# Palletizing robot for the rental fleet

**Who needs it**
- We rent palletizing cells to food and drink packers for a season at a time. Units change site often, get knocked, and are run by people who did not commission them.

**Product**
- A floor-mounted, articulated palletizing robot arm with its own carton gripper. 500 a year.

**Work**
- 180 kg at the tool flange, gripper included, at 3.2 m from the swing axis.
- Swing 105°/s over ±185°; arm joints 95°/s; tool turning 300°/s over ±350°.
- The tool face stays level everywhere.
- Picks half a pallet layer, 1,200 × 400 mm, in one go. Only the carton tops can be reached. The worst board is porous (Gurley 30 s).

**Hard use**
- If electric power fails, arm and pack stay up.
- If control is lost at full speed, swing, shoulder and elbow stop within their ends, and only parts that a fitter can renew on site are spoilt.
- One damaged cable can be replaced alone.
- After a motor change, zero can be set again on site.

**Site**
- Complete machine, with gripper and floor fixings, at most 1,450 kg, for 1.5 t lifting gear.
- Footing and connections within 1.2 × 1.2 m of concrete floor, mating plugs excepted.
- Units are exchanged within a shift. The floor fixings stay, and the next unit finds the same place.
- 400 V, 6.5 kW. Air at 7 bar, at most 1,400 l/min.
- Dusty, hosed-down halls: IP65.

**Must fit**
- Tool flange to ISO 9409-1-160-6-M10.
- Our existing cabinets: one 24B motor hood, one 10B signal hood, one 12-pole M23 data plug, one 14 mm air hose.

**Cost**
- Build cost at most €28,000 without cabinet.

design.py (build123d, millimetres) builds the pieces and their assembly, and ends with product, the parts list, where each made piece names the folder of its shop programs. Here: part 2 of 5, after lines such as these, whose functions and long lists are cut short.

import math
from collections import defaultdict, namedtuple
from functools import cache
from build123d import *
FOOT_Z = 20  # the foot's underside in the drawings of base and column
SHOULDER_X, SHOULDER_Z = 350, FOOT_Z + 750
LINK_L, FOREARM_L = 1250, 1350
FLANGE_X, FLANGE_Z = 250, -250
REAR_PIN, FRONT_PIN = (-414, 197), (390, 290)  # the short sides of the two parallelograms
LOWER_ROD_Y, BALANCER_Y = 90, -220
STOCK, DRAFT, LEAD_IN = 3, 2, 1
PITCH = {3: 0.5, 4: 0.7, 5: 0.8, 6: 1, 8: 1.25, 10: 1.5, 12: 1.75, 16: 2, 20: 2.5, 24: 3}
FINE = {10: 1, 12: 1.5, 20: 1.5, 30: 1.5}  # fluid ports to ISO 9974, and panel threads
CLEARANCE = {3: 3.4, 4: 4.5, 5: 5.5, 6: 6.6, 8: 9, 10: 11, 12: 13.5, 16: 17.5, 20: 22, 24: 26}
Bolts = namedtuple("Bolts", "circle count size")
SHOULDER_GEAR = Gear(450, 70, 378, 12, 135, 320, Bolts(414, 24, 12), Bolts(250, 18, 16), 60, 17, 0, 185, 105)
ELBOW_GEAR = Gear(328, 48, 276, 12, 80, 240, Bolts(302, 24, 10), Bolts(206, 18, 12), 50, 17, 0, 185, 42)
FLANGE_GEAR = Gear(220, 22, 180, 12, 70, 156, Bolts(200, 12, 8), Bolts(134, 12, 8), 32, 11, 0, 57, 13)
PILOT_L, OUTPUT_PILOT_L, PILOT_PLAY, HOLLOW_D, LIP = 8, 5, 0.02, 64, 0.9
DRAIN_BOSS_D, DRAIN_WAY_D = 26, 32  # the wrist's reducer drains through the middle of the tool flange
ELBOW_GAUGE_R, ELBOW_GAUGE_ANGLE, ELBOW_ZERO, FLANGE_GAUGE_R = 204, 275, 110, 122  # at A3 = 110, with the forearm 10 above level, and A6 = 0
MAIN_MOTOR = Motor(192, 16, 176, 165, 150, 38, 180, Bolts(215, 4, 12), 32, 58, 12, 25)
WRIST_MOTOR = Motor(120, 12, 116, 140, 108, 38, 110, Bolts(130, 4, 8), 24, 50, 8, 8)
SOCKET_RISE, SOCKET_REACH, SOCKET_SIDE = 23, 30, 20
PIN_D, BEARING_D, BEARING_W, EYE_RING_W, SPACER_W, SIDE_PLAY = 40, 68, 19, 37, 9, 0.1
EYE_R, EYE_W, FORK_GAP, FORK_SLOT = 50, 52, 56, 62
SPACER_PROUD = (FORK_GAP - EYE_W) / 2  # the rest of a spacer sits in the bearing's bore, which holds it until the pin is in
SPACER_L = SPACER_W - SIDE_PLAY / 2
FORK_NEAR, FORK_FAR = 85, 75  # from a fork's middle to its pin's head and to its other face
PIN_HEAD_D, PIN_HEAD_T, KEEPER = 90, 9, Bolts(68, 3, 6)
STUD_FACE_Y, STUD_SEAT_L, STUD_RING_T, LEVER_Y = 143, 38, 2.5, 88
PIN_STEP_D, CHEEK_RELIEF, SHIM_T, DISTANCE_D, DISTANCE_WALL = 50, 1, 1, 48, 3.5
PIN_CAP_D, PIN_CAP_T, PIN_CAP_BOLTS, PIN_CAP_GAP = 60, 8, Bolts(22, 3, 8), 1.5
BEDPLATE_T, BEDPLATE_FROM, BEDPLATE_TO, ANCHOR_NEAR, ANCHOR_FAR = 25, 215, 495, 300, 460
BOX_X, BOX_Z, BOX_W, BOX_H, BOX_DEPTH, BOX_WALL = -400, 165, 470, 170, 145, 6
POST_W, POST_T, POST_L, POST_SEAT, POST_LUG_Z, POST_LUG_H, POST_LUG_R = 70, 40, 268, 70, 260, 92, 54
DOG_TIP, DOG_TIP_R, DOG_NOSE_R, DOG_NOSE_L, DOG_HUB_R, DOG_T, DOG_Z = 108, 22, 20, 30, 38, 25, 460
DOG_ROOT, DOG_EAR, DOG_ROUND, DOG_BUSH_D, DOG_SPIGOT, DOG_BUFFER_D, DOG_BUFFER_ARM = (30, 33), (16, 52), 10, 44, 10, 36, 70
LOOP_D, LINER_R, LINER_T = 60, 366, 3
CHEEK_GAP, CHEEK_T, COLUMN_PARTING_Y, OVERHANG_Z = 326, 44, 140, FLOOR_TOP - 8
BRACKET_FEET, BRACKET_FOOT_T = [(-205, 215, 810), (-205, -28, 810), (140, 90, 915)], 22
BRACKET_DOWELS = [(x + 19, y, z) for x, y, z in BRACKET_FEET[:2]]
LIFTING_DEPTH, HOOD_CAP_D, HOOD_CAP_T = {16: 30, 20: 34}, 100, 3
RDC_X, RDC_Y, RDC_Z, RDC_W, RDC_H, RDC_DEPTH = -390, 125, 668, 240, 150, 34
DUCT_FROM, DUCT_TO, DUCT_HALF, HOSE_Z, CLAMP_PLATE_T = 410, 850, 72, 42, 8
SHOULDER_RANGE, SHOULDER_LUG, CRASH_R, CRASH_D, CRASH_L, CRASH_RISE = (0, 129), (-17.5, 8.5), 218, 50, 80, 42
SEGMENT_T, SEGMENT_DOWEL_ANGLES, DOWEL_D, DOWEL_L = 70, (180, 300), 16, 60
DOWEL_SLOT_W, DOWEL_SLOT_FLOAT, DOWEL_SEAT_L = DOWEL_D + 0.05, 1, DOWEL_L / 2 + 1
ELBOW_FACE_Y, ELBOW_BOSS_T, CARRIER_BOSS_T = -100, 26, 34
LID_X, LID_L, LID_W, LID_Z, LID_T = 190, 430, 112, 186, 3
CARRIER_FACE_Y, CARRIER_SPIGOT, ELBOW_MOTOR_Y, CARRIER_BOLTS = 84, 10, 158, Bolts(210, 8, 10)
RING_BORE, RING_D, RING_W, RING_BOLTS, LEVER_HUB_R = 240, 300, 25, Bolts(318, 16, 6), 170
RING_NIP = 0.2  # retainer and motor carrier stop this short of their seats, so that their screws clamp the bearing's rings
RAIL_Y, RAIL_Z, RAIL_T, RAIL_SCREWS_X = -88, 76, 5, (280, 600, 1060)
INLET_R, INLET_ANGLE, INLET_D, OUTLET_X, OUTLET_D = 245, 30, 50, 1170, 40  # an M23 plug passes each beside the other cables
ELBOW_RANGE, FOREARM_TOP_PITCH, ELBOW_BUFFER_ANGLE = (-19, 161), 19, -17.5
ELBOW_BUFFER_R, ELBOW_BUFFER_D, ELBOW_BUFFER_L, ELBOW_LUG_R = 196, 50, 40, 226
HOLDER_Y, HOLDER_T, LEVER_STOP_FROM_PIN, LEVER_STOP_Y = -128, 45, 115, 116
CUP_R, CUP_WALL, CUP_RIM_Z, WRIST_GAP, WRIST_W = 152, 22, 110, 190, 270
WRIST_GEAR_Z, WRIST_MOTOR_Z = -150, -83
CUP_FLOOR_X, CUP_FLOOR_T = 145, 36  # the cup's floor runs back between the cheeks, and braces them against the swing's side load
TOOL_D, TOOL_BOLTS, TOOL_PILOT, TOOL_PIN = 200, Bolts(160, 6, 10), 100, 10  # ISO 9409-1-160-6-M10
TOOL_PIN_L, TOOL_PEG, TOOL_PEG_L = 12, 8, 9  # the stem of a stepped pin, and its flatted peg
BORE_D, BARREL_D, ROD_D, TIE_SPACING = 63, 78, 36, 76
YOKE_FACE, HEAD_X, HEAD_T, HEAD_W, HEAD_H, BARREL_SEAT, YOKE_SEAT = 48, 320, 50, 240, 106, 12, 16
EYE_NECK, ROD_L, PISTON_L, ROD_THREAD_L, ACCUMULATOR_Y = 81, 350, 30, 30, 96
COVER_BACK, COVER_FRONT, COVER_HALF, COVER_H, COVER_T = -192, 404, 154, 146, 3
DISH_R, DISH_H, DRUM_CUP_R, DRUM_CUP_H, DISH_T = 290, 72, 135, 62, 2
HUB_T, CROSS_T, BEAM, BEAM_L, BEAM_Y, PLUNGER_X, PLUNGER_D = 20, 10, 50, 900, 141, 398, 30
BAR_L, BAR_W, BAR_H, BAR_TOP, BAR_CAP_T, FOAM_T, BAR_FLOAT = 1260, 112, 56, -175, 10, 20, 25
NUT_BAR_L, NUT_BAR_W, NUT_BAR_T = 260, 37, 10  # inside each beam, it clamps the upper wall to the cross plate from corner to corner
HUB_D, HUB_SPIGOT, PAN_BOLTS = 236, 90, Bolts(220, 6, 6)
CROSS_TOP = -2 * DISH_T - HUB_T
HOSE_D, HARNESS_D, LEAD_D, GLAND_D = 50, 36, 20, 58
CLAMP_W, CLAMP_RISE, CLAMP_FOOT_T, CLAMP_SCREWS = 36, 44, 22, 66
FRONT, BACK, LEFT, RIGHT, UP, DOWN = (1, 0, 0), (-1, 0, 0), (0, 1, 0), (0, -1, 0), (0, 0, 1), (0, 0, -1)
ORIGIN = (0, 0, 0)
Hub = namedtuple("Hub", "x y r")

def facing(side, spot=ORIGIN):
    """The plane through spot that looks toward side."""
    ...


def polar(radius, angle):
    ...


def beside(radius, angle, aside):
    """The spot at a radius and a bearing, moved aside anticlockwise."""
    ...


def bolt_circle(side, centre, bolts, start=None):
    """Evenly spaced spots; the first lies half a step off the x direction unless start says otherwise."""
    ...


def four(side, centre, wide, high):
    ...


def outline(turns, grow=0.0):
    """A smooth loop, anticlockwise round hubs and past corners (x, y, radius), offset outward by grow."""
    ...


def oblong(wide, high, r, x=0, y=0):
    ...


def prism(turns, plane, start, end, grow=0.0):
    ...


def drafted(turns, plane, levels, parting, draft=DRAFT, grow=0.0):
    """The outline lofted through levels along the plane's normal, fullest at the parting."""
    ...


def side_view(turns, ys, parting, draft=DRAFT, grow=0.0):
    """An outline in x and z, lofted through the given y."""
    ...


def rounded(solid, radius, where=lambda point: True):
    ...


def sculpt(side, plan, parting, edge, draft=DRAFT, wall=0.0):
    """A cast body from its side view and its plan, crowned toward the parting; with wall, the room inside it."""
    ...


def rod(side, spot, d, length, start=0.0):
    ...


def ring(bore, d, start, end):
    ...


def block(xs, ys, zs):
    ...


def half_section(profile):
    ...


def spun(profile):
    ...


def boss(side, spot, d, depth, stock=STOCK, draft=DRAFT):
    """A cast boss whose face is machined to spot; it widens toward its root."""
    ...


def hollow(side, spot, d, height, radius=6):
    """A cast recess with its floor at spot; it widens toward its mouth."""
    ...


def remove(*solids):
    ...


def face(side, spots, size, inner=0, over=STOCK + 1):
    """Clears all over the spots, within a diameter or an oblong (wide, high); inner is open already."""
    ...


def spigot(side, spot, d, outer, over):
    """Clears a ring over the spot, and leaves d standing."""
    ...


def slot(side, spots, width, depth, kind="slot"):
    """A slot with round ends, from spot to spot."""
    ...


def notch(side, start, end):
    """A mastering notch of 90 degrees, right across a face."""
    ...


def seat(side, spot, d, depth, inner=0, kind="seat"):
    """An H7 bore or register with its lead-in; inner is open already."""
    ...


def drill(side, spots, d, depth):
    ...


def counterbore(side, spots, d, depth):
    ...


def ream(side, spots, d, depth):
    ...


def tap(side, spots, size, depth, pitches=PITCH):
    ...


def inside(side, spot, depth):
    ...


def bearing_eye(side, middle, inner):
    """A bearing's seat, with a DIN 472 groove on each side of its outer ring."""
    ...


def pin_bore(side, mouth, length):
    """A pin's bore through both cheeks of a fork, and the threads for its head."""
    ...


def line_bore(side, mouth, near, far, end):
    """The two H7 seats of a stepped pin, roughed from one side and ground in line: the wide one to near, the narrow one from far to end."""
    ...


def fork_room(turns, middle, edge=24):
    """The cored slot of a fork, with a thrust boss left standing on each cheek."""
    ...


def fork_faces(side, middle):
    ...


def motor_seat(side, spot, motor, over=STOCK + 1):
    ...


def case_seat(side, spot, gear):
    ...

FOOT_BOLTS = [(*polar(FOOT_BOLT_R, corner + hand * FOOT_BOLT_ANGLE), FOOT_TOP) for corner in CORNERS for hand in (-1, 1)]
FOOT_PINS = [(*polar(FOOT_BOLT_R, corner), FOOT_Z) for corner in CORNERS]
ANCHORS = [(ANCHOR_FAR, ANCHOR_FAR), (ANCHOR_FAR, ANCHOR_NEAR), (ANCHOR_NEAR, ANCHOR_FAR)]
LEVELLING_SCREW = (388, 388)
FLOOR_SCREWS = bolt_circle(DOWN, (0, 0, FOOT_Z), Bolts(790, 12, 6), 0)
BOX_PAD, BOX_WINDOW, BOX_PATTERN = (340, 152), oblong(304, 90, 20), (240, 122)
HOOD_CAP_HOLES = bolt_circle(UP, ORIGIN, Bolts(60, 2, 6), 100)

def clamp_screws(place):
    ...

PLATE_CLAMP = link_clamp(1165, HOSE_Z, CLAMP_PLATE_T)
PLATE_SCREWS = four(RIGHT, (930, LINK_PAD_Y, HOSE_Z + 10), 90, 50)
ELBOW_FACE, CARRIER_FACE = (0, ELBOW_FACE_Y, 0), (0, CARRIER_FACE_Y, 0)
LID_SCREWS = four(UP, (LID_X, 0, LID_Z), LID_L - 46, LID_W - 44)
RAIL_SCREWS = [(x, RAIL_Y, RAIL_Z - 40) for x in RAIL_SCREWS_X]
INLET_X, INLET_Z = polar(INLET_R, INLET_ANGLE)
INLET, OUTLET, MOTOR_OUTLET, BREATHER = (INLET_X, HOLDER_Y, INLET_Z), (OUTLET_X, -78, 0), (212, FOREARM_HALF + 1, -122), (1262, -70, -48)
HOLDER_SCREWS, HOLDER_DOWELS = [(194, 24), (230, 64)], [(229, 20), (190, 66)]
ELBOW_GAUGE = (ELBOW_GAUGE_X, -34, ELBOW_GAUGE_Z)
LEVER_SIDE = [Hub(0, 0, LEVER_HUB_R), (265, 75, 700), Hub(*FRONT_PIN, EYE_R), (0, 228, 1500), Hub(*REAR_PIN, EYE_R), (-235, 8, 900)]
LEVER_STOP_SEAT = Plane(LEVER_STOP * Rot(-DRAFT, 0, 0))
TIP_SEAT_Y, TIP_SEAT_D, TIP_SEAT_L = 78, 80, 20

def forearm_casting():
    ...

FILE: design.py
def make_forearm():
    floor = inside(LEFT, CARRIER_FACE, CARRIER_SPIGOT + RING_NIP)
    with BuildPart() as part:
        add(forearm_casting())
        case_seat(RIGHT, ELBOW_FACE, ELBOW_GEAR)
        tap(RIGHT, bolt_circle(RIGHT, ELBOW_FACE, ELBOW_GEAR.case), ELBOW_GEAR.case.size, ELBOW_BOSS_T + 4)
        face(RIGHT, RAIL_SCREWS, 38)
        tap(RIGHT, RAIL_SCREWS, 8, 14)
        face(RIGHT, [(INLET_X - 2, HOLDER_Y, 75)], (94, 184))
        tap(RIGHT, [(x, HOLDER_Y, z) for x, z in HOLDER_SCREWS], 16, 36)
        ream(RIGHT, [(x, HOLDER_Y, z) for x, z in HOLDER_DOWELS], DOWEL_D, DOWEL_L / 2)
        face(RIGHT, [BREATHER], 22)
        tap(RIGHT, [BREATHER], 12, 12, FINE)
        for way, spot in ((RIGHT, OUTLET), (LEFT, MOTOR_OUTLET)):
            face(way, [spot], OUTLET_D + 20)
            counterbore(way, [spot], OUTLET_D, 16)
        face(LEFT, [CARRIER_FACE], 270, MAIN_MOTOR.pilot - 4)
        seat(LEFT, CARRIER_FACE, RING_BORE, CARRIER_SPIGOT + RING_NIP, MAIN_MOTOR.pilot)
        tap(LEFT, bolt_circle(LEFT, floor, CARRIER_BOLTS), CARRIER_BOLTS.size, 27)
        face(LEFT, [ELBOW_GAUGE], 20)
        tap(LEFT, [ELBOW_GAUGE], 10, 28)
        for way, hand in ((LEFT, 1), (RIGHT, -1)):
            face(way, [(FOREARM_L, hand * TIP_SEAT_Y, 0)], 108, TIP_SEAT_D - 10)
            seat(way, (FOREARM_L, hand * TIP_SEAT_Y, 0), TIP_SEAT_D, TIP_SEAT_L + 5, TIP_SEAT_D - 8)
        face(UP, [(LID_X, 0, LID_Z)], (LID_L + 10, LID_W + 10))
        tap(UP, LID_SCREWS, 6, 19)
        tap(tuple(LEVER_STOP_SEAT.z_dir), [tuple(LEVER_STOP_SEAT.origin)], 12, 17)
    return part.part


# Levelling linkage

FLARE_FROM, FLARE_TO = 860, 1100  # the lower rod starts to widen to its fork before the slot begins
LEVER_EYE = (REAR_PIN[0], LOWER_ROD_Y, REAR_PIN[1])
STUD = (FRONT_PIN[0], STUD_FACE_Y, FRONT_PIN[1])
STUD_CAP = inside(LEFT, STUD, STUD_SEAT_L)
NIPPLE_X, NIPPLE_Z = polar(1, 75)
NIPPLE_SIDE = (NIPPLE_X, 0, NIPPLE_Z)
NIPPLES = [inside(NIPPLE_SIDE, (LINK_L, hand * 50, 0), -EYE_R - 1) for hand in (-1, 1)]  # they grease the pin's seats in the fork
ROD_ANCHOR = (SHOULDER_X + REAR_PIN[0], LOWER_ROD_Y, SHOULDER_Z + REAR_PIN[1])


def stud_seat():
    """The seat of the upper rod's stud, and the recess for its cap."""
    face(LEFT, [STUD], 112, over=STOCK + 3)
    seat(LEFT, STUD, PIN_D, STUD_SEAT_L + 1)
    counterbore(RIGHT, [(STUD[0], LEVER_Y - 1, STUD[2])], PIN_CAP_D + 2, STUD_CAP[1] - LEVER_Y + 1)


def cast_eye(middle):
    for way in (LEFT, RIGHT):
        face(way, [inside(way, middle, -EYE_W / 2)], 2 * EYE_R + 14, 50)
    bearing_eye(LEFT, middle, 52)


@cache
def elbow_lever_casting():
    plan = [(-500, 62, 10), (-320, 62, 300), (-225, LEVER_Y, 300), (480, LEVER_Y, 10), (480, 146, 10), (-160, 146, 300), (-270, 118, 300), (-500, 118, 10)]
    pockets = [[(192, 25, 12), (345, 262, 16), (30, 196, 8), (135, 135, 150)], [(-35, 195, 6), (-345, 212, 14), (-188, 42, 12), (-135, 135, 150)]]
    with BuildPart() as part:
        add(sculpt(LEVER_SIDE, plan, 102, 12, 3))
        add(boss(LEFT, (0, STUD_FACE_Y, 0), 2 * LEVER_HUB_R - 8, 34))
        for pocket in pockets:
            remove(rounded(side_view(pocket, (103, 150), 150), 3, lambda p: p.Y < 104))
        remove(rod(LEFT, ORIGIN, RING_D - 16, 200), rod(LEFT, LEVER_EYE, 52, 100, -50))
    return part.part


def make_elbow_lever():
    hub = (0, STUD_FACE_Y - RING_NIP, 0)
    with BuildPart() as part:
        add(elbow_lever_casting())
        face(LEFT, [hub], 2 * LEVER_HUB_R, RING_D - 20)
        seat(LEFT, hub, RING_D, RING_W - RING_NIP, RING_D - 16)
        tap(LEFT, bolt_circle(LEFT, hub, RING_BOLTS), 6, 15)
        stud_seat()
        cast_eye(LEVER_EYE)
    return part.part


@cache
def lower_rod_casting():
    side = [Hub(0, 0, EYE_R), (370, 118, 750), (860, 108, 1000), Hub(LINK_L, 0, EYE_R + 3), (800, 166, 1700), (290, 204, 620)]
    plan = [(-90, -28, 5), (90, -28, 300), (280, -48, 900), (FLARE_FROM, -48, 300), (FLARE_TO, -FORK_FAR, 300), (1350, -FORK_FAR, 5),
            (1350, FORK_NEAR - 4, 5), (FLARE_TO, FORK_NEAR - 4, 300), (FLARE_FROM, 48, 300), (280, 48, 900), (90, 28, 300), (-90, 28, 5)]
    flute = [Hub(160, 80, 22), (420, 136, 500), (720, 130, 1200), Hub(930, 111, 13), (730, 152, 1400), (400, 166, 560)]
    gap = [(980, -90, 30), (1380, -90, 30), (1380, 170, 30), (1090, 170, 30)]
    fork = (LINK_L, 0, 0)
    with BuildPart() as part:
        add(sculpt(side, plan, 0, 10, 3))
        add(boss(LEFT, inside(LEFT, fork, -FORK_NEAR), 94, 14))
        for hand in (-1, 1):
            remove(rounded(side_view(flute, (hand * 7, hand * 60), hand * 60, 3), 5, lambda p: abs(p.Y) < 8))
        remove(fork_room(gap, fork), rod(LEFT, ORIGIN, 52, 100, -50))
    return part.part


def make_lower_rod():
    fork = (LINK_L, 0, 0)
    with BuildPart() as part:
        add(lower_rod_casting())
        cast_eye(ORIGIN)
        face(LEFT, [inside(LEFT, fork, -FORK_NEAR)], 102)
        pin_bore(LEFT, inside(LEFT, fork, -FORK_NEAR), 146)
        fork_faces(DOWN, fork)
        tap(NIPPLE_SIDE, NIPPLES, 6, 9)
        drill(NIPPLE_SIDE, NIPPLES, 3, EYE_R - PIN_D / 2 + 2)
    return part.part


@cache
def rod_bracket_casting():
    (rear_x, left_y, rear_z), (_, right_y, _), (front_x, front_y, front_z) = BRACKET_FEET
    x, y, z = ROD_ANCHOR
    side = [Hub(x, z, EYE_R), (rear_x + 35, rear_z + 34, 40), (rear_x - 60, rear_z + 34, 5), (rear_x - 60, rear_z - 40, 5), (front_x + 60, rear_z - 40, 5),
            (front_x + 60, front_z + 32, 5), (20, front_z + 18, 60)]
    plan = [Hub(rear_x, right_y, 28), (x - 50, y - FORK_FAR, 60), (x + 52, y - FORK_FAR, 25), (x + 70, y - 40, 25), Hub(front_x, front_y, 23),
            (x + 70, y + 40, 25), (x + 52, y + FORK_NEAR - 4, 25), (x - 50, y + FORK_NEAR - 4, 60), Hub(rear_x, left_y, 28), (x - 55, y, 45)]
    arch = [(rear_x - 80, 700, 5), (front_x + 80, 700, 5), (front_x + 80, front_z - STOCK, 5), (front_x - 36, front_z - STOCK, 8), (20, 868, 80),
            (x - 40, 868, 60), (rear_x + 36, rear_z - 2 * STOCK, 8), (rear_x - 80, rear_z - 2 * STOCK, 5)]
    across = (y - 170, y, y + 170)
    with BuildPart() as part:
        add(rounded(side_view(side, across, y, 1.2, 2) & prism(plan, Plane.XY, 700, 1100), 10, lambda p: p.Z > rear_z))
        remove(side_view(arch, across, y, -1.2))
        add(boss(LEFT, inside(LEFT, ROD_ANCHOR, -FORK_NEAR), 92, 30))
        remove(fork_room(oblong(190, 220, 34, x, z + 44), ROD_ANCHOR))
    return part.part


def make_rod_bracket():
    pin_head = inside(LEFT, ROD_ANCHOR, -FORK_NEAR)
    with BuildPart() as part:
        add(rod_bracket_casting())
        face(DOWN, BRACKET_FEET, 66, over=2 * STOCK)
        drill(DOWN, BRACKET_FEET, CLEARANCE[16], 40)
        ream(DOWN, BRACKET_DOWELS, 8, 12)
        counterbore(UP, [inside(DOWN, spot, BRACKET_FOOT_T + 16) for spot in BRACKET_FEET], 42, 16)
        fork_faces(UP, ROD_ANCHOR)
        face(LEFT, [pin_head], 98)
        pin_bore(LEFT, pin_head, 146)
    return part.part


# Wrist

WRIST_GEAR, WRIST_MOTOR_SEAT = (FLANGE_X, 0, WRIST_GEAR_Z), (FLANGE_X, 0, WRIST_MOTOR_Z)
WRIST_INLET = (FLANGE_X - WRIST_MOTOR.body / 2 - SOCKET_RISE, -148, 29)
WRIST_CLAMP = Location(facing(RIGHT, (FLANGE_X + 15, -158, -30))) * Rot(0, 0, -90)
WRIST_CLIP = Location(facing(FRONT, (FLANGE_X + 142, 0, -92)))
FLANGE_GAUGE = (FLANGE_X - FLANGE_GAUGE_R, 0, -108)
CUP_TOP, HORN_Y = CUP_RIM_Z + 40, 116


def wrist_room(grow=0):
    plan = [Hub(FLANGE_X, 0, CUP_R - CUP_WALL), (90, 108, 200), (-200, 108, 30), (-200, -108, 30), (90, -108, 200)]
    return drafted(plan, Plane.XY, (-220, CUP_TOP + 1), CUP_TOP + 1, 4, 3 + grow)

@cache
def wrist_housing_casting():
    outer = [Hub(FLANGE_X, 0, CUP_R), (-140, 144, 45), (-140, -144, 45)]
    side = [Hub(0, 0, 60), (95, -85, 80), (130, -200, 10), (470, -200, 10), (470, CUP_RIM_Z + 30, 10), (200, CUP_RIM_Z - 25, 500)]
    horn = [Hub(*FRONT_PIN, EYE_R - 2), (215, 135, 300), (70, 58, 14), (85, 20, 14), (300, 20, 40), (345, 160, 200)]
    ear = [Hub(FLANGE_GAUGE[0], 0, 13), (FLANGE_GAUGE[0] + 26, -28, 4), (FLANGE_GAUGE[0] + 26, 28, 4)]
    floor = block((CUP_FLOOR_X, 500), (-200, 200), (-250, WRIST_GEAR_Z + CUP_FLOOR_T))
    with BuildPart() as part:
        walls = drafted(outer, Plane.XY, (WRIST_GEAR_Z + 8, CUP_TOP), CUP_TOP, 6.5, 4) - (wrist_room() - floor)
        add(rounded(walls & side_view(side, (-200, 0, 200), 0, 1.2, 2.5), 7, lambda p: p.Z > WRIST_GEAR_Z + 9))
        add(boss(DOWN, WRIST_GEAR, 226, CUP_FLOOR_T, draft=12))
        add(drafted(oblong(126, 126, 14), facing(UP, WRIST_MOTOR_SEAT), (-40, STOCK), -40))
        add(rounded(side_view(horn, (LEVER_Y, HORN_Y, STUD_FACE_Y + 2), HORN_Y), 12))
        for way, other, relief in ((LEFT, RIGHT, 0), (RIGHT, LEFT, CHEEK_RELIEF)):
            add([boss(way, inside(way, ORIGIN, -WRIST_W / 2), 96, 16), boss(other, inside(way, ORIGIN, -WRIST_GAP / 2 - relief), 64, 14, draft=15)])
        add([boss(RIGHT, spot, 22, 32, draft=8) for spot in clamp_screws(WRIST_CLAMP)])
        add(drafted(ear, Plane.XY, (FLANGE_GAUGE[2] - 26, FLANGE_GAUGE[2] + STOCK), FLANGE_GAUGE[2] - 26))
        add([boss(FRONT, spot, 20, 36, draft=8) for spot in clamp_screws(WRIST_CLIP)])
        remove(hollow(DOWN, inside(DOWN, WRIST_GEAR, 15), FLANGE_GEAR.body_d - 8, 22, 3), rod(UP, WRIST_GEAR, 98, 90))
        remove(drafted(oblong(36, 66, 17), facing(RIGHT, WRIST_INLET), (-65, 10), -65, -1.2))
    return part.part


def make_wrist_housing():
    with BuildPart() as part:
        add(wrist_housing_casting())
        case_seat(DOWN, WRIST_GEAR, FLANGE_GEAR)
        tap(DOWN, bolt_circle(DOWN, WRIST_GEAR, FLANGE_GEAR.case), 8, 21)
        motor_seat(UP, WRIST_MOTOR_SEAT, WRIST_MOTOR)
        face(UP, [(0, y, -34) for y in (13 - WRIST_GAP / 2 - CHEEK_RELIEF, WRIST_GAP / 2 - 13)], (90, 26), over=68)
        for way in (LEFT, RIGHT):
            face(way, [inside(way, ORIGIN, -WRIST_W / 2)], 100, over=8)
        line_bore(RIGHT, (0, -WRIST_W / 2, 0), (WRIST_W - WRIST_GAP) / 2, (WRIST_W + WRIST_GAP) / 2, WRIST_W + 1)
        stud_seat()
        for way, place in ((RIGHT, WRIST_CLAMP), (FRONT, WRIST_CLIP)):
            face(way, clamp_screws(place), 28)
            tap(way, clamp_screws(place), 6, 12)
        face(UP, [FLANGE_GAUGE], 30)
        tap(UP, [FLANGE_GAUGE], 10, 24)
    return part.part


# Small castings

BOX_LID_SCREWS = [(x * (BOX_W / 2 - 11), y * (BOX_H / 2 - 11), BOX_DEPTH) for x in (-1, 0, 1) for y in (-1, 1)]
BOX_FLOOR, RDC_FLOOR = 8, 4
BOARD_W, BOARD_H, BOARD_T, BOARD_Z = 196, 104, 1.6, 24
BOARD_SCREWS = four(UP, ORIGIN, BOARD_W - 12, BOARD_H - 12) + [(0, hand * (BOARD_H / 2 - 6), 0) for hand in (-1, 1)]
BOARD_PLUGS_X = (-68, -34, 0, 34, 68)
YOKE_HALF = CHEEK_GAP / 2 - SPACER_PROUD
STANDOFF_FOOT = HEAD_H / 2
STANDOFF_L = COVER_H - COVER_T - STANDOFF_FOOT
YOKE_VENT = (0, 30, -STANDOFF_FOOT)  # the barrel's air side breathes here, through a filter


@cache
def connector_box_casting():
    with BuildPart() as part:
        add(drafted(oblong(BOX_W, BOX_H, 16), Plane.XY, (-STOCK, BOX_DEPTH + STOCK), BOX_DEPTH + STOCK, 1.5))
        room = drafted(oblong(BOX_W, BOX_H, 16), Plane.XY, (BOX_FLOOR + 2, BOX_DEPTH + 4), BOX_DEPTH + STOCK, 1.5, -BOX_WALL)
        remove(rounded(room, 4, lambda p: p.Z < 20).cut(*[boss(UP, spot, 15, BOX_DEPTH, stock=5, draft=1.5) for spot in BOX_LID_SCREWS]))
        remove(drafted(BOX_WINDOW, Plane.XY, (-5, 15), -5, -3))
    return part.part


def make_connector_box():
    with BuildPart() as part:
        add(connector_box_casting())
        face(DOWN, [ORIGIN], (BOX_W + 4, BOX_H + 4))
        face(UP, [(0, 0, BOX_DEPTH)], (BOX_W + 10, BOX_H + 10), BOX_H - 44)
        counterbore(UP, four(UP, (0, 0, BOX_FLOOR + 3), *BOX_PATTERN), 20, 3)
        drill(UP, four(UP, (0, 0, BOX_FLOOR), *BOX_PATTERN), CLEARANCE[8], 10)
        tap(UP, BOX_LID_SCREWS, 5, 13)
    return part.part


@cache
def board_box_casting():
    with BuildPart() as part:
        add(rounded(drafted(oblong(RDC_W, RDC_H, 14), Plane.XY, (-STOCK, RDC_DEPTH), -STOCK), 4, lambda p: p.Z > 1))
        room = rounded(drafted(oblong(RDC_W, RDC_H, 14), Plane.XY, (-5, RDC_DEPTH - RDC_FLOOR), -5, grow=-5), 2, lambda p: p.Z > 1)
        posts = [boss(DOWN, spot, 19, RDC_DEPTH, stock=6) for spot in four(UP, ORIGIN, RDC_W - 22, RDC_H - 22)]
        remove(room.cut(*posts, *[boss(DOWN, (x, y, BOARD_Z), 8, 8, stock=2) for x, y, _ in BOARD_SCREWS]))
    return part.part


def make_board_box():
    posts = [(x, y, BOARD_Z) for x, y, _ in BOARD_SCREWS]
    with BuildPart() as part:
        add(board_box_casting())
        face(DOWN, [ORIGIN], (RDC_W + 10, RDC_H + 10), RDC_H - 50)
        counterbore(DOWN, [inside(UP, spot, 3) for spot in posts], 11, 3)
        tap(DOWN, posts, 3, 6)
        drill(DOWN, four(UP, ORIGIN, RDC_W - 22, RDC_H - 22), CLEARANCE[5], RDC_DEPTH + 1)
        counterbore(UP, four(UP, (0, 0, RDC_DEPTH), RDC_W - 22, RDC_H - 22), 11, 6)
    return part.part


@cache
def trunnion_yoke_casting():
    half = [(26, YOKE_HALF + STOCK), (44, YOKE_HALF + 2), (45, YOKE_HALF - 30), (35, YOKE_HALF - 50)]
    with BuildPart() as part:
        add(facing(LEFT) * spun([(r, -z) for r, z in half] + half[::-1]))
        add(rounded(drafted(oblong(2 * YOKE_FACE + 6, HEAD_H + 4, 10), Plane.XY, (-STANDOFF_FOOT - 2, 0, STANDOFF_FOOT + 2), 0, 1.5), 3))
        remove(rod(LEFT, ORIGIN, 52, 400, -200))
    return part.part


def make_trunnion_yoke():
    front = (YOKE_FACE, 0, 0)
    with BuildPart() as part:
        add(trunnion_yoke_casting())
        for side in (UP, DOWN):
            face(side, [inside(side, ORIGIN, -STANDOFF_FOOT)], (112, 118))
            tap(side, [inside(side, ORIGIN, -STANDOFF_FOOT)], 8, 16)
        face(FRONT, [front], (118, 118), over=6)
        seat(FRONT, front, BARREL_D, YOKE_SEAT)
        drill(FRONT, [inside(FRONT, front, YOKE_SEAT)], 5, 14)  # breather
        tap(FRONT, four(FRONT, front, TIE_SPACING, TIE_SPACING), 12, 26)
        tap(DOWN, [YOKE_VENT], 12, 12, FINE)
        drill(DOWN, [YOKE_VENT], 5, 30)
        for side in (LEFT, RIGHT):
            face(side, [inside(side, ORIGIN, -YOKE_HALF)], 96, 50)
            seat(side, inside(side, ORIGIN, -YOKE_HALF), BEARING_D, BEARING_W + SPACER_L - SPACER_PROUD, 52)
    return part.part


# Turned pieces: half sections (r, z, chamfer)

PIN_R, PIN_STEP_R, ROD_R = PIN_D / 2 - 0.01, PIN_STEP_D / 2 - 0.01, (ROD_D - 0.07) / 2  # the rod is 36 f7 once it is chromed


def pin_profile(length, step=0):
    """step: from the head to the shoulder, if the pin has one."""
    neck = [(PIN_R, -step, 0.5), (PIN_STEP_R, -step, 1), (PIN_STEP_R, 0, 0.5)] if step else [(PIN_R, 0, 0.5)]
    return [(0, -length), (PIN_R, -length, 1.5), *neck, (PIN_HEAD_D / 2, 0, 0.5), (PIN_HEAD_D / 2, PIN_HEAD_T, 2), (0, PIN_HEAD_T)]


def tube_profile(bore, d, length):
    return [(bore / 2, 0, 0.5), (d / 2, 0, 0.5), (d / 2, length, 0.5), (bore / 2, length, 0.5)]


CARRIER_FOOT_Y = CARRIER_FACE_Y - CARRIER_SPIGOT
CARRIER_L, CARRIER_SHOULDER, CARRIER_GRIP = ELBOW_MOTOR_Y - CARRIER_FOOT_Y, STUD_FACE_Y - CARRIER_FOOT_Y, 70
TIP_BEARING_Z = WRIST_GAP / 2 - SPACER_L - TIP_SEAT_Y
TIP_MOUTH_Z, TIP_FLOOR_Z, TIP_LIP_R = TIP_BEARING_Z + SPACER_L - SPACER_PROUD, TIP_BEARING_Z - BEARING_W, DISTANCE_D / 2 + 0.8  # the lip keeps the grease in
GUIDE_D, WIPER_L, WIPER_COLLAR_D, WIPER_COLLAR_L, WIPER_COLLAR_SEAT = 44, 6, 52, 15, 5
DOG_BUSH_L, DOG_BUSH_HEAD = DOG_T + 0.4, 12
TOOL_T = WRIST_GEAR_Z - FLANGE_GEAR.length - FLANGE_Z
TOOL_TOP, TOOL_RIM_R = TOOL_T + OUTPUT_PILOT_L, FLANGE_GAUGE_R + 6
BARREL_L = HEAD_X - YOKE_FACE + YOKE_SEAT + BARREL_SEAT
SEAL_CORD, SEAL_GROOVE, SEAL_DEPTH = 3, 4, 2.4
PISTON_GROOVE_D, PISTON_GROOVE_W, PISTON_LAND = 52, 4.2, 13  # ISO 7425-1
ROD_NECK_D, ROD_NECK_L = 20, 5
STUD_L = FORK_GAP + STUD_RING_T + STUD_SEAT_L - PIN_CAP_GAP
WRIST_PIN_L = SHIM_T + WRIST_W - PIN_CAP_GAP
PROFILES = {
    "fork_pin": pin_profile(143),
    "wrist_pin": pin_profile(WRIST_PIN_L, SHIM_T + (WRIST_W - WRIST_GAP) / 2),
    "trunnion_pin": pin_profile(SHIM_T + CHEEK_T + CHEEK_GAP + 34, SHIM_T + CHEEK_T),
    "rod_stud": [(0, -STUD_L), (PIN_R, -STUD_L, 1.5), (PIN_R, 0, 0.5), (EYE_R, 0, 0.5), (EYE_R, 12, 3), (0, 12)],
    "bearing_spacer": [(PIN_D / 2 + 0.1, 0, 0.5), (25, 0, 0.5), (25, 3), (BEARING_D / 2 - 0.2, 3, 0.5), (BEARING_D / 2 - 0.2, SPACER_L, 1.5),
                       (PIN_D / 2 + 0.1, SPACER_L, 1)],
    "lever_spacer": tube_profile(RING_BORE + 0.4, 256, STUD_FACE_Y - RING_W - CARRIER_FACE_Y),
    "wrist_bearing_seat": [(TIP_LIP_R, -TIP_SEAT_L, 0.5), (TIP_SEAT_D / 2 - 0.05, -TIP_SEAT_L, 1), (TIP_SEAT_D / 2 - 0.05, 0), (48, 0, 0.5), (48, TIP_MOUTH_Z, 2),
                           (BEARING_D / 2, TIP_MOUTH_Z, 1), (BEARING_D / 2, TIP_FLOOR_Z), (30, TIP_FLOOR_Z), (30, TIP_FLOOR_Z - 4), (TIP_LIP_R, TIP_FLOOR_Z - 4, 0.5)],
    "motor_carrier": [(MAIN_MOTOR.pilot / 2, 0, 1), (RING_BORE / 2 - 0.01, 0, 1), (RING_BORE / 2 - 0.01, CARRIER_SHOULDER), (130, CARRIER_SHOULDER, 0.5),
                      (130, CARRIER_L, 2), (MAIN_MOTOR.pilot / 2, CARRIER_L, 1)],
    "tool_flange": [(DRAIN_WAY_D / 2, 8, 1), (TOOL_PILOT / 2, 8), (TOOL_PILOT / 2, 0, 1), (TOOL_D / 2, 0, 1), (TOOL_D / 2, TOOL_TOP - 10), (TOOL_RIM_R, TOOL_TOP - 10, 1),
                    (TOOL_RIM_R, TOOL_TOP, 1), (FLANGE_GEAR.output_d / 2, TOOL_TOP, 1), (FLANGE_GEAR.output_d / 2, TOOL_T), (DRAIN_WAY_D / 2, TOOL_T, 1)],
    "wiper_collar": [(ROD_D / 2 + 0.5, 0, 0.5), (WIPER_COLLAR_D / 2 + 0.04, 0, 0.5), (WIPER_COLLAR_D / 2 + 0.04, WIPER_COLLAR_L, 1), (GUIDE_D / 2, WIPER_COLLAR_L, 0.5),
                     (GUIDE_D / 2, WIPER_COLLAR_L - WIPER_L), (ROD_D / 2 + 0.5, WIPER_COLLAR_L - WIPER_L)],
    "gripper_hub": [(35, CROSS_TOP - 8, 1), (HUB_SPIGOT / 2 - 0.02, CROSS_TOP - 8, 1), (HUB_SPIGOT / 2 - 0.02, CROSS_TOP), (HUB_D / 2, CROSS_TOP, 1),
                    (HUB_D / 2, -2 * DISH_T, 1), (TOOL_D / 2, -2 * DISH_T), (TOOL_D / 2, 0, 0.5), (TOOL_PILOT / 2 - 0.02, 0), (TOOL_PILOT / 2 - 0.02, 6, 1), (35, 6, 1)],
    "cylinder_barrel": [(BORE_D / 2, 0, 1.5), (BARREL_D / 2 - 0.03, 0, 1), (BARREL_D / 2 - 0.03, BARREL_L - 4 - SEAL_GROOVE),
                        (BARREL_D / 2 - SEAL_DEPTH, BARREL_L - 4 - SEAL_GROOVE), (BARREL_D / 2 - SEAL_DEPTH, BARREL_L - 4),
                        (BARREL_D / 2 - 0.03, BARREL_L - 4), (BARREL_D / 2 - 0.03, BARREL_L, 1), (BORE_D / 2, BARREL_L, 1.5)],
    "piston": [(0, 0), (BORE_D / 2 - 0.05, 0, 1), (BORE_D / 2 - 0.05, PISTON_LAND), (PISTON_GROOVE_D / 2, PISTON_LAND),
               (PISTON_GROOVE_D / 2, PISTON_LAND + PISTON_GROOVE_W), (BORE_D / 2 - 0.05, PISTON_LAND + PISTON_GROOVE_W),
               (BORE_D / 2 - 0.05, PISTON_L, 1), (0, PISTON_L)],
    "piston_rod": [(0, -ROD_THREAD_L), (12, -ROD_THREAD_L, 2), (12, -ROD_NECK_L), (ROD_NECK_D / 2, -ROD_NECK_L), (ROD_NECK_D / 2, 0),
                   (ROD_R, 0, 1.5), (ROD_R, ROD_L, 1.5), (ROD_NECK_D / 2, ROD_L), (ROD_NECK_D / 2, ROD_L + ROD_NECK_L), (12, ROD_L + ROD_NECK_L),
                   (12, ROD_L + ROD_THREAD_L, 2), (0, ROD_L + ROD_THREAD_L)],
    "dog_bush": [(10.5, -DOG_SPIGOT, 0.5), (DOG_BUSH_D / 2 - 0.05, -DOG_SPIGOT, 1), (DOG_BUSH_D / 2 - 0.05, DOG_BUSH_L), (DOG_HUB_R - 4, DOG_BUSH_L, 0.5),
                 (DOG_HUB_R - 4, DOG_BUSH_L + DOG_BUSH_HEAD, 2), (10.5, DOG_BUSH_L + DOG_BUSH_HEAD, 0.5)],
}


def turned(name):
    with BuildPart() as part:
        revolve(half_section(PROFILES[name]), Axis.Z)
    return part.part


def headed_pin(name):
    with BuildPart() as part:
        revolve(half_section(PROFILES[name]), Axis.Z)
        drill(UP, bolt_circle(UP, (0, 0, PIN_HEAD_T), KEEPER), CLEARANCE[6], PIN_HEAD_T + 1)
        counterbore(UP, bolt_circle(UP, (0, 0, PIN_HEAD_T), KEEPER), 11, 4)
    return part.part


def cap_threads(length):
    tap(DOWN, bolt_circle(DOWN, (0, 0, -length), PIN_CAP_BOLTS), PIN_CAP_BOLTS.size, 18)


def make_fork_pin():
    return headed_pin("fork_pin")


def make_wrist_pin():
    with BuildPart() as part:
        add(headed_pin("wrist_pin"))
        cap_threads(WRIST_PIN_L)
    return part.part


def make_trunnion_pin():
    return headed_pin("trunnion_pin")


def make_rod_stud():
    with BuildPart() as part:
        revolve(half_section(PROFILES["rod_stud"]), Axis.Z)
        cap_threads(STUD_L)
    return part.part


def make_bearing_spacer():
    return turned("bearing_spacer")


def make_lever_spacer():
    return turned("lever_spacer")


def make_wiper_collar():
    return turned("wiper_collar")


def make_wrist_bearing_seat():
    return turned("wrist_bearing_seat")


def make_cylinder_barrel():
    return turned("cylinder_barrel")


def make_piston_rod():
    return turned("piston_rod")


def make_dog_bush():
    return turned("dog_bush")


def make_piston():
    with BuildPart() as part:
        revolve(half_section(PROFILES["piston"]), Axis.Z)
        seat(UP, (0, 0, PISTON_L), 25, ROD_NECK_L)  # with a lead-in, for the O-ring that seals the thread
        tap(UP, [(0, 0, PISTON_L - ROD_NECK_L)], 24, PISTON_L + 2)
        drill(DOWN, bolt_circle(DOWN, ORIGIN, Bolts(40, 2, 5)), 5, 6)  # for a pin spanner
    return part.part


def make_motor_carrier():
    with BuildPart() as part:
        revolve(half_section(PROFILES["motor_carrier"]), Axis.Z)
        drill(UP, bolt_circle(UP, (0, 0, CARRIER_L), CARRIER_BOLTS), CLEARANCE[10], CARRIER_L + 1)
        counterbore(UP, bolt_circle(UP, (0, 0, CARRIER_L), CARRIER_BOLTS), 18, CARRIER_L - CARRIER_GRIP)
        tap(UP, bolt_circle(UP, (0, 0, CARRIER_L), MAIN_MOTOR.bolts), 12, 24)
    return part.part


TOOL_PIN_ANGLE = 60  # from the gripper's length to the flange's zero
TOOL_PIN_AT, HUB_PIN_AT = [polar(TOOL_BOLTS.circle / 2, TOOL_PIN_ANGLE + turn) for turn in (0, 180)]


def make_tool_flange():
    with BuildPart() as part:
        revolve(half_section(PROFILES["tool_flange"]), Axis.Z)
        drill(DOWN, bolt_circle(DOWN, ORIGIN, FLANGE_GEAR.output), CLEARANCE[8], TOOL_T + 1)
        counterbore(DOWN, bolt_circle(DOWN, ORIGIN, FLANGE_GEAR.output), 15, 9)
        tap(DOWN, bolt_circle(DOWN, ORIGIN, TOOL_BOLTS), TOOL_BOLTS.size, 20)
        ream(DOWN, [(*TOOL_PIN_AT, 0)], TOOL_PIN, TOOL_PIN_L)
        notch(UP, *[(*polar(r, TOOL_PIN_ANGLE + 180), TOOL_TOP) for r in (FLANGE_GEAR.output_d / 2 - 4, TOOL_RIM_R + 4)])
    return part.part


def make_gripper_hub():
    with BuildPart() as part:
        revolve(half_section(PROFILES["gripper_hub"]), Axis.Z)
        drill(UP, bolt_circle(UP, ORIGIN, TOOL_BOLTS), CLEARANCE[10], 1 - CROSS_TOP)
        ream(UP, [(*TOOL_PIN_AT, 0)], TOOL_PEG, TOOL_PEG_L + 1)
        tap(UP, bolt_circle(UP, (0, 0, -2 * DISH_T), PAN_BOLTS), PAN_BOLTS.size, 14)
        ream(DOWN, [(*HUB_PIN_AT, CROSS_TOP)], TOOL_PIN, TOOL_PIN_L)
    return part.part


# Milled pieces

TUBE_W, TUBE_H, TUBE_WALL, TANG_FROM, TANG_L = 50, 70, 3, 80, 50
EYE_OUTLINES = {
    "upper_rod_eye": [Hub(0, 0, EYE_R), (60, -TUBE_H / 2, 30), (TANG_FROM + TANG_L, -TUBE_H / 2, 5), (TANG_FROM + TANG_L, TUBE_H / 2, 5), (60, TUBE_H / 2, 30)],
    "piston_rod_eye": [Hub(0, 0, EYE_R), (58, -25, 20), (EYE_NECK, -25, 3), (EYE_NECK, 25, 3), (58, 25, 20)],
}
GUIDE_L, ROD_SEAL_L, GALLERY_Z, PORT_Y = 20, 7, 30, 27.5
BURST_DISC = (-66, 0, HEAD_T)
EYE_LOCK = (EYE_NECK - 17, 25, 0)
GLAND_RECESS = 3.2
BUFFER_SEAT = (*polar(1, ELBOW_BUFFER_ANGLE - 90), 0), (*beside(ELBOW_BUFFER_R, ELBOW_BUFFER_ANGLE, ELBOW_BUFFER_L), HOLDER_T / 2)
HOLDER_OUTLINE = [
    *[(*beside(r, ELBOW_BUFFER_ANGLE, ELBOW_BUFFER_L), 2) for r in (ELBOW_GEAR.flange_d / 2 + 2, ELBOW_LUG_R)], (INLET_X + 38, -6, 20), (INLET_X + 38, INLET_Z + 38, 12),
    (INLET_X - 70, INLET_Z + 38, 60), (*polar(186, 54), 4), (*polar(169, 52), 2), (*polar(189, 25), 150),
]
SHOULDER_STOPS = ((SHOULDER_RANGE[0] + SHOULDER_LUG[0] - 1, -1), (SHOULDER_RANGE[1] + SHOULDER_LUG[1] + 1, 1))  # bearing of each buffer's face, and the way to its seat
CRASH_SEATS = [((*polar(1, angle - hand * 90), 0), (*beside(CRASH_R, angle, hand * CRASH_L), CRASH_RISE)) for angle, hand in SHOULDER_STOPS]
SEGMENT_SCREWS = bolt_circle(UP, (0, 0, SEGMENT_T), SHOULDER_GEAR.case)[11:21]
SEGMENT_DOWELS = [polar(SHOULDER_GEAR.case.circle / 2, angle) for angle in SEGMENT_DOWEL_ANGLES]
DOG_OUTLINE = [Hub(DOG_TIP, 0, DOG_TIP_R), (*DOG_ROOT, 12), Hub(*DOG_EAR, DOG_ROUND), Hub(0, 0, DOG_HUB_R), Hub(DOG_EAR[0], -DOG_EAR[1], DOG_ROUND),
               (DOG_ROOT[0], -DOG_ROOT[1], 12)]


def make_upper_rod_eye():
    tang_x = TANG_FROM + 35
    with BuildPart() as part:
        extrude(Face(outline(EYE_OUTLINES["upper_rod_eye"])), EYE_W / 2, both=True)
        bearing_eye(UP, ORIGIN, 0)
        for side, half in ((UP, TUBE_W / 2), (DOWN, TUBE_W / 2), (LEFT, TUBE_H / 2), (RIGHT, TUBE_H / 2)):
            face(side, [inside(side, (tang_x, 0, 0), TUBE_WALL + 0.1 - half)], (70, 100), over=5)
    return part.part


def make_piston_rod_eye():
    with BuildPart() as part:
        extrude(Face(outline(EYE_OUTLINES["piston_rod_eye"])), EYE_W / 2, both=True)
        bearing_eye(UP, ORIGIN, 0)
        tap(FRONT, [(EYE_NECK, 0, 0)], 24, ROD_THREAD_L + 5)
        tap(LEFT, [EYE_LOCK], 6, 16)
    return part.part


def make_cylinder_head():
    with BuildPart() as part:
        extrude(Face(outline(oblong(HEAD_W, HEAD_H, 12))), HEAD_T, dir=UP)
        seat(DOWN, ORIGIN, BARREL_D, BARREL_SEAT)
        seat(DOWN, (0, 0, BARREL_SEAT), GUIDE_D, GUIDE_L + ROD_SEAL_L)
        counterbore(DOWN, [(0, 0, BARREL_SEAT + GUIDE_L + ROD_SEAL_L)], ROD_D + 0.5, 12)
        drill(DOWN, four(DOWN, ORIGIN, TIE_SPACING, TIE_SPACING), CLEARANCE[12], HEAD_T + 1)
        for side, hand in ((FRONT, 1), (BACK, -1)):  # oil runs from the rod's side through a gallery to each accumulator
            drill(DOWN, [(hand * PORT_Y, 0, BARREL_SEAT)], 7, GALLERY_Z - BARREL_SEAT)
            tap(DOWN, [(hand * ACCUMULATOR_Y, 0, 0)], 20, 24, FINE)
            tap(side, [(hand * HEAD_W / 2, 0, GALLERY_Z)], 12, 13, FINE)
            drill(side, [(hand * HEAD_W / 2, 0, GALLERY_Z)], 9, HEAD_W / 2 - PORT_Y)
        seat(UP, (0, 0, HEAD_T), WIPER_COLLAR_D, WIPER_COLLAR_SEAT, ROD_D)
        tap(UP, [BURST_DISC], 12, 14, FINE)
    return part.part


def make_conduit_holder():
    """It lies on the forearm's pad, and squeezes the flange of the conduit's gland round the cable inlet."""
    screws = [(x, y, HOLDER_T) for x, y in HOLDER_SCREWS]
    with BuildPart() as part:
        add(prism(HOLDER_OUTLINE, Plane.XY, 0, HOLDER_T))
        counterbore(DOWN, [(INLET_X, INLET_Z, 0)], GLAND_D + 9, GLAND_RECESS)
        seat(DOWN, (INLET_X, INLET_Z, GLAND_RECESS), GLAND_D, HOLDER_T - GLAND_RECESS + 0.5)
        ream(DOWN, [(x, y, 0) for x, y in HOLDER_DOWELS], DOWEL_D, HOLDER_T + 0.5)
        counterbore(UP, screws, 26, 16)
        drill(UP, screws, CLEARANCE[16], HOLDER_T + 1)
        tap(LEFT, [(INLET_X + 16, INLET_Z + 38, HOLDER_T / 2)], 5, 7)
        tap(BUFFER_SEAT[0], [BUFFER_SEAT[1]], 12, 17)
    return part.part


def segment_outline():
    """An arc on the shoulder reducer's flange, which widens to a seat at each end."""
    inner, outer, ends = SHOULDER_GEAR.body_d / 2 + 2, SHOULDER_GEAR.flange_d / 2, []
    for angle, hand in SHOULDER_STOPS:
        corners = [(math.sqrt(inner**2 - CRASH_L**2), CRASH_L), (CRASH_R + CRASH_D / 2, CRASH_L), (CRASH_R + CRASH_D / 2 - 6, CRASH_L + 30)]
        ends.append([beside(r, angle, hand * aside) for r, aside in corners] + [polar(outer, angle + hand * 56)])
    middle = sum(SEGMENT_DOWEL_ANGLES) / 2
    arcs = [Edge.make_three_point_arc(ends[0][k], polar(r, middle), ends[1][k]) for k, r in ((0, inner), (-1, outer))]
    return Wire(arcs + [Edge.make_line(a, b) for end in ends for a, b in zip(end, end[1:])])


def make_stop_segment():
    slotted, reamed = [Vector(spot) for spot in SEGMENT_DOWELS]
    run = (reamed - slotted).normalized() * DOWEL_SLOT_FLOAT
    with BuildPart() as part:
        extrude(Face(segment_outline()), SEGMENT_T, dir=UP)
        drill(DOWN, [(x, y, 0) for x, y, _ in SEGMENT_SCREWS], CLEARANCE[12], SEGMENT_T + 1)
        ream(DOWN, [tuple(reamed)], DOWEL_D, DOWEL_SEAT_L)
        slot(DOWN, [tuple(slotted - run), tuple(slotted + run)], DOWEL_SLOT_W, DOWEL_SEAT_L, kind="dowel slot")
        for side, spot in CRASH_SEATS:
            tap(side, [spot], 12, 17)
    return part.part


def make_stop_dog():
    with BuildPart() as part:
        add(prism(DOG_OUTLINE, Plane.XY, -DOG_NOSE_L, DOG_T))
        face(DOWN, [(16, 0, 0)], (116, 132), over=DOG_NOSE_L)
        spigot(DOWN, (DOG_TIP, 0, 0), 2 * DOG_NOSE_R, 100, DOG_NOSE_L)
        seat(DOWN, ORIGIN, DOG_BUSH_D, DOG_T + 1)
    return part.part


# Sawn sections

BEAM_SCREWS_X = (-80, 80)
BAR_SCREWS = [(u * (BAR_W / 2 - 7), v * (BAR_H / 2 - 7)) for u in (-1, 1) for v in (-1, 1)]
SUCTION_HOLES = [((k - 9.5) * 60, y) for k in range(20) for y in (-25, 25)]
BAR_PORT_X = BAR_L / 2 - 22
SENSE_PORT, SENSE_CELL_Y = (150, BAR_W / 2, 7 - BAR_H / 2), 42
EJECTOR_NECKS, EJECTOR_BOLTS = {0: 18, -34: 20, 34: 20}, [(hand * 16.5, 0) for hand in (-1, 1)]  # air inlet and two silencers: place across the bar, diameter
BAR_OUTSIDE = [(BAR_W / 2, -BAR_H / 2), (BAR_W / 2, -5), (BAR_W / 2 - 2, -4), (BAR_W / 2 - 2, 4), (BAR_W / 2, 5), (BAR_W / 2, BAR_H / 2 - 2),
               (BAR_W / 2 - 2, BAR_H / 2), (38, BAR_H / 2), (37, BAR_H / 2 - 3), (31, BAR_H / 2 - 3), (30, BAR_H / 2)]
BAR_INSIDE = [(36, 4 - BAR_H / 2), (37, -15), (BAR_W / 2 - 5, -14), (BAR_W / 2 - 5, 14), (43, 15), (42, BAR_H / 2 - 6), (16, BAR_H / 2 - 6), (12, BAR_H / 2 - 16)]


def both_halves(points):
    return points + [(-u, v) for u, v in reversed(points)]


def make_upper_rod_tube():
    with BuildPart() as part:
        with BuildSketch(Plane.YZ.offset(TANG_FROM)):
            RectangleRounded(TUBE_W, TUBE_H, TUBE_WALL)
            Rectangle(TUBE_W - 2 * TUBE_WALL, TUBE_H - 2 * TUBE_WALL, mode=Mode.SUBTRACT)
        extrude(amount=FOREARM_L - 2 * TANG_FROM)
    return part.part


def distance_length(gap):
    return gap - 2 * (SPACER_L + BEARING_W)


def distance_tube(gap):
    with BuildPart() as part:
        with BuildSketch(Plane.YZ):
            Circle(DISTANCE_D / 2)
            Circle(DISTANCE_D / 2 - DISTANCE_WALL, mode=Mode.SUBTRACT)
        extrude(amount=distance_length(gap) / 2, both=True)
    return part.part


def make_wrist_distance_tube():
    return distance_tube(WRIST_GAP)


def make_trunnion_distance_tube():
    return distance_tube(CHEEK_GAP)


def make_gripper_beam():
    with BuildPart() as part:
        with BuildSketch(Plane.YZ):
            RectangleRounded(BEAM, BEAM, 2 * TUBE_WALL)
            RectangleRounded(BEAM - 2 * TUBE_WALL, BEAM - 2 * TUBE_WALL, TUBE_WALL, mode=Mode.SUBTRACT)
        extrude(amount=BEAM_L / 2, both=True)
        drill(UP, [(x, 0, BEAM / 2) for x in BEAM_SCREWS_X], CLEARANCE[10], TUBE_WALL + 1)
        drill(UP, [(x, 0, BEAM / 2) for x in (-PLUNGER_X, PLUNGER_X)], PLUNGER_D + 1, BEAM + 1)
    return part.part

def make_vacuum_bar():
    with BuildPart() as part:
        with BuildSketch(Plane.YZ):
            Polygon(*both_halves(BAR_OUTSIDE), align=None)
            Polygon(*both_halves(BAR_INSIDE), align=None, mode=Mode.SUBTRACT)
        extrude(amount=BAR_L / 2, both=True)
        for x, pitches in ((PLUNGER_X, PITCH), (BAR_PORT_X, FINE)):
            tap(UP, [(hand * x, 0, BAR_H / 2) for hand in (-1, 1)], 12, 21, pitches)
        tap(DOWN, [(x, y, -BAR_H / 2) for x, y in SUCTION_HOLES], 10, 7, FINE)  # a check valve for each cell
        # The vacuum switch reads a cell near the middle, on the carton's side of its valve
        drill(DOWN, [(SENSE_PORT[0], SENSE_CELL_Y, -BAR_H / 2)], 4, 9)
        drill(LEFT, [SENSE_PORT], 3, BAR_W / 2 - SENSE_CELL_Y)
        tap(LEFT, [SENSE_PORT], 5, 7)
        for side in (FRONT, BACK):
            tap(side, [(side[0] * BAR_L / 2, y, z) for y, z in BAR_SCREWS], 5, 13)
    return part.part


# Sheet and plate

BOX_SOCKETS = {"motors": -180, "signals": -110, "data": 60, "air": 150}
SOCKET_SIZES = {"motors": 120, "signals": 73}
FLOOR_T, BOX_LID_T, STRAP_T, DUCT_T, RETAINER_T = 3, 5, 6, 2, 12
GASKET_T, GASKET_GAP, CAP_GASKET_T, CAP_GAP = 6, 4, 1.5, 1.2  # free and squeezed
LIMITER_D = {5: 8, 8: 13}
EARTH_X = -30
FLOOR_CLAMP, FLOOR_DRAIN_D = Pos(*polar(320, 139), FOOT_Z) * Rot(0, 0, -50), 16
RAIL_CLAMPS = [Pos(365, -262, RAIL_Z) * Rot(0, 0, -8), Pos(505, -144, RAIL_Z) * Rot(0, 0, -90), Pos(1110, -142, RAIL_Z) * Rot(0, 0, -105)]
DISH_HOSE_R, DISH_HOLE_ANGLE = 225, 10  # the hole lies far enough past the clip for the air hose to arch into it without a kink
DISH_HOLE = polar(DISH_HOSE_R, DISH_HOLE_ANGLE)
DISH_CLIP = Rot(0, 0, -36) * Pos(DISH_HOSE_R, 0, -DISH_T)
VALVE_SCREWS = [(0, hand * 54, 0) for hand in (-1, 1)]


def pierce(side, spots, d, depth=30):
    """Holes that the laser cuts with the outline."""
    remove(*[rod(side, spot, d, 2 * depth, -depth) for spot in spots])


def make_bedplate():
    corners = [(BEDPLATE_TO, BEDPLATE_FROM, 6), (BEDPLATE_TO, BEDPLATE_TO, 12), (BEDPLATE_FROM, BEDPLATE_TO, 6), (BEDPLATE_FROM, 375, 6), (375, BEDPLATE_FROM, 6)]
    with BuildPart() as part:
        extrude(Face(outline(corners)), BEDPLATE_T, dir=UP)
        pierce(UP, [(x, y, 0) for x, y in ANCHORS], CLEARANCE[20])
        tap(UP, [(x, y, BEDPLATE_T) for x, y, _ in FOOT_BOLTS[:2]], 24, BEDPLATE_T + 7)
        tap(UP, [(*LEVELLING_SCREW, BEDPLATE_T)], 20, BEDPLATE_T + 6)
        ream(UP, [(*FOOT_PINS[0][:2], BEDPLATE_T)], 20, BEDPLATE_T + 2)
    return part.part


def make_floor_plate():
    # Closes the base from below, on a bead of flange sealant
    with BuildPart() as part:
        Cylinder(408, FLOOR_T, align=(Align.CENTER, Align.CENTER, Align.MIN))
        pierce(UP, FLOOR_SCREWS + clamp_screws(FLOOR_CLAMP), CLEARANCE[6])
        pierce(UP, [ORIGIN], FLOOR_DRAIN_D)
    return part.part


def make_floor_liner():
    # The cable loop glides on it. It lies free to swell, and the harness clamp's foot keeps it from turning
    with BuildPart() as part:
        Cylinder(LINER_R, LINER_T, align=(Align.CENTER, Align.CENTER, Align.MIN))
        remove(FLOOR_CLAMP * prism(oblong(CLAMP_SCREWS + 44, CLAMP_W + 6, 3, -10), Plane.XY, -FOOT_Z, 0))
        pierce(UP, [ORIGIN], 2 * FLOOR_DRAIN_D)
    return part.part


def make_hood_cap():
    with BuildPart() as part:
        Cylinder(HOOD_CAP_D / 2, HOOD_CAP_T, align=(Align.CENTER, Align.CENTER, Align.MIN))
        pierce(UP, HOOD_CAP_HOLES, CLEARANCE[6])
    return part.part


def make_pin_cap():
    with BuildPart() as part:
        Cylinder(PIN_CAP_D / 2, PIN_CAP_T, align=(Align.CENTER, Align.CENTER, Align.MIN))
        pierce(UP, bolt_circle(UP, ORIGIN, PIN_CAP_BOLTS), CLEARANCE[PIN_CAP_BOLTS.size])
    return part.part


def make_service_cover():
    with BuildPart() as part:
        extrude(Face(outline(oblong(*BOX_PAD, 20))), BOX_LID_T, dir=UP)
        pierce(UP, four(UP, ORIGIN, *BOX_PATTERN), CLEARANCE[8])
    return part.part


def housing_screws(spot, high):
    return four(UP, spot, 32, high + 10)  # bulkhead housings of size 24B and 10B: M4 on 130 x 32 and 83 x 32


def socket_screws(name, z):
    return housing_screws((BOX_SOCKETS[name], 0, z), SOCKET_SIZES[name])


def make_connector_plate():
    with BuildPart() as part:
        with BuildSketch():
            RectangleRounded(BOX_W, BOX_H, 16)
            for name, x in BOX_SOCKETS.items():
                with Locations((x, 0)):
                    if name in SOCKET_SIZES:
                        RectangleRounded(35, SOCKET_SIZES[name] - 10, 3, mode=Mode.SUBTRACT)
                    else:
                        Circle(10.25, mode=Mode.SUBTRACT)
        extrude(amount=BOX_LID_T)
        pierce(UP, [(x, y, 0) for x, y, _ in BOX_LID_SCREWS], CLEARANCE[5])
        pierce(UP, [(EARTH_X, 0, 0)], CLEARANCE[8])
        tap(UP, [spot for name in SOCKET_SIZES for spot in socket_screws(name, BOX_LID_T)], 4, BOX_LID_T + 2)
    return part.part


def make_swing_stop_post():
    with BuildPart() as part:
        with BuildSketch(Plane.YZ):
            RectangleRounded(POST_T, POST_W, 1)
        extrude(amount=POST_L / 2, both=True)
    return part.part


def make_bearing_retainer():
    with BuildPart() as part:
        add(ring(RING_D - 18, 2 * LEVER_HUB_R - 8, 0, RETAINER_T))
        drill(UP, bolt_circle(UP, (0, 0, RETAINER_T), RING_BOLTS), CLEARANCE[6], RETAINER_T + 1)
    return part.part


def make_clamp_plate():
    with BuildPart() as part:
        extrude(Face(outline([(870, 12, 10), (1100, 12, 60), (1135, -2, 30), (1188, -2, 10), (1188, 92, 10), (870, 92, 10)])), CLAMP_PLATE_T, dir=UP)
        pierce(UP, [(x, z, 0) for x, _, z in PLATE_SCREWS], CLEARANCE[6])
        tap(UP, [(x, z, CLAMP_PLATE_T) for x, _, z in clamp_screws(PLATE_CLAMP)], 6, CLAMP_PLATE_T + 3)
    return part.part


def make_forearm_lid():
    # Lies on a bead of flange sealant
    with BuildPart() as part:
        extrude(Face(outline(oblong(LID_L, LID_W, 36, LID_X))), LID_T, dir=UP)
        pierce(UP, [(x, y, 0) for x, y, _ in LID_SCREWS], 7)
    return part.part


def make_cross_plate():
    with BuildPart() as part:
        extrude(Face(outline(oblong(220, 2 * BEAM_Y + BEAM, 12))), CROSS_T, dir=UP)
        pierce(UP, bolt_circle(UP, ORIGIN, TOOL_BOLTS) + [(x, y, 0) for x in BEAM_SCREWS_X for y in (-BEAM_Y, BEAM_Y)], CLEARANCE[10])
        seat(UP, (0, 0, CROSS_T), HUB_SPIGOT, CROSS_T + 0.5)
        ream(UP, [(*HUB_PIN_AT, CROSS_T)], TOOL_PEG, CROSS_T + 0.5)
    return part.part


def make_nut_bar():
    with BuildPart() as part:
        extrude(Face(outline(oblong(NUT_BAR_L, NUT_BAR_W, 10))), NUT_BAR_T, dir=UP)
        tap(UP, [(x, 0, NUT_BAR_T) for x in BEAM_SCREWS_X], 10, NUT_BAR_T + 4)
    return part.part


def make_ejector_strap():
    with BuildPart() as part:
        extrude(Face(outline(oblong(50, 2 * BEAM_Y + BEAM, 6))), STRAP_T, dir=UP)
        pierce(UP, [(0, y, 0) for y in (-BEAM_Y, BEAM_Y)], PLUNGER_D + 1)
        tap(UP, [(x, y, STRAP_T) for x, y, _ in VALVE_SCREWS], 6, STRAP_T + 3)
    return part.part


def make_bar_end_cap():
    with BuildPart() as part:
        extrude(Face(outline(oblong(BAR_W, BAR_H, 3))), BAR_CAP_T, dir=UP)
        drill(UP, [(x, y, BAR_CAP_T) for x, y in BAR_SCREWS + EJECTOR_BOLTS], CLEARANCE[5], BAR_CAP_T + 1)
        for x, d in EJECTOR_NECKS.items():
            drill(UP, [(x, 0, BAR_CAP_T)], d + 1, BAR_CAP_T + 1)
    return part.part


def gasket(outer, window, spots, d, thickness=GASKET_T):
    with BuildPart() as part:
        extrude(Face(outline(outer)), thickness, dir=UP)
        if window:
            remove(prism(window, Plane.XY, 0, thickness))
        pierce(UP, [(x, y, 0) for x, y, *_ in spots], d)
    return part.part


def make_bar_gasket():
    with BuildPart() as part:
        add(gasket(oblong(BAR_W, BAR_H, 3), None, BAR_SCREWS + EJECTOR_BOLTS, CLEARANCE[5], CAP_GASKET_T))
        for x, d in EJECTOR_NECKS.items():
            pierce(UP, [(x, 0, 0)], d + 1)
    return part.part


def make_box_gasket():
    return gasket(oblong(*BOX_PAD, 20), BOX_WINDOW, four(UP, ORIGIN, *BOX_PATTERN), LIMITER_D[8] - 0.5)


def make_lid_gasket():
    return gasket(oblong(BOX_W, BOX_H, 16), oblong(BOX_W - 40, BOX_H - 40, 8), BOX_LID_SCREWS, LIMITER_D[5] - 0.3)


def make_board_box_gasket():
    return gasket(oblong(RDC_W, RDC_H, 14), oblong(RDC_W - 36, RDC_H - 36, 10), four(UP, ORIGIN, RDC_W - 22, RDC_H - 22), LIMITER_D[5] - 0.3)
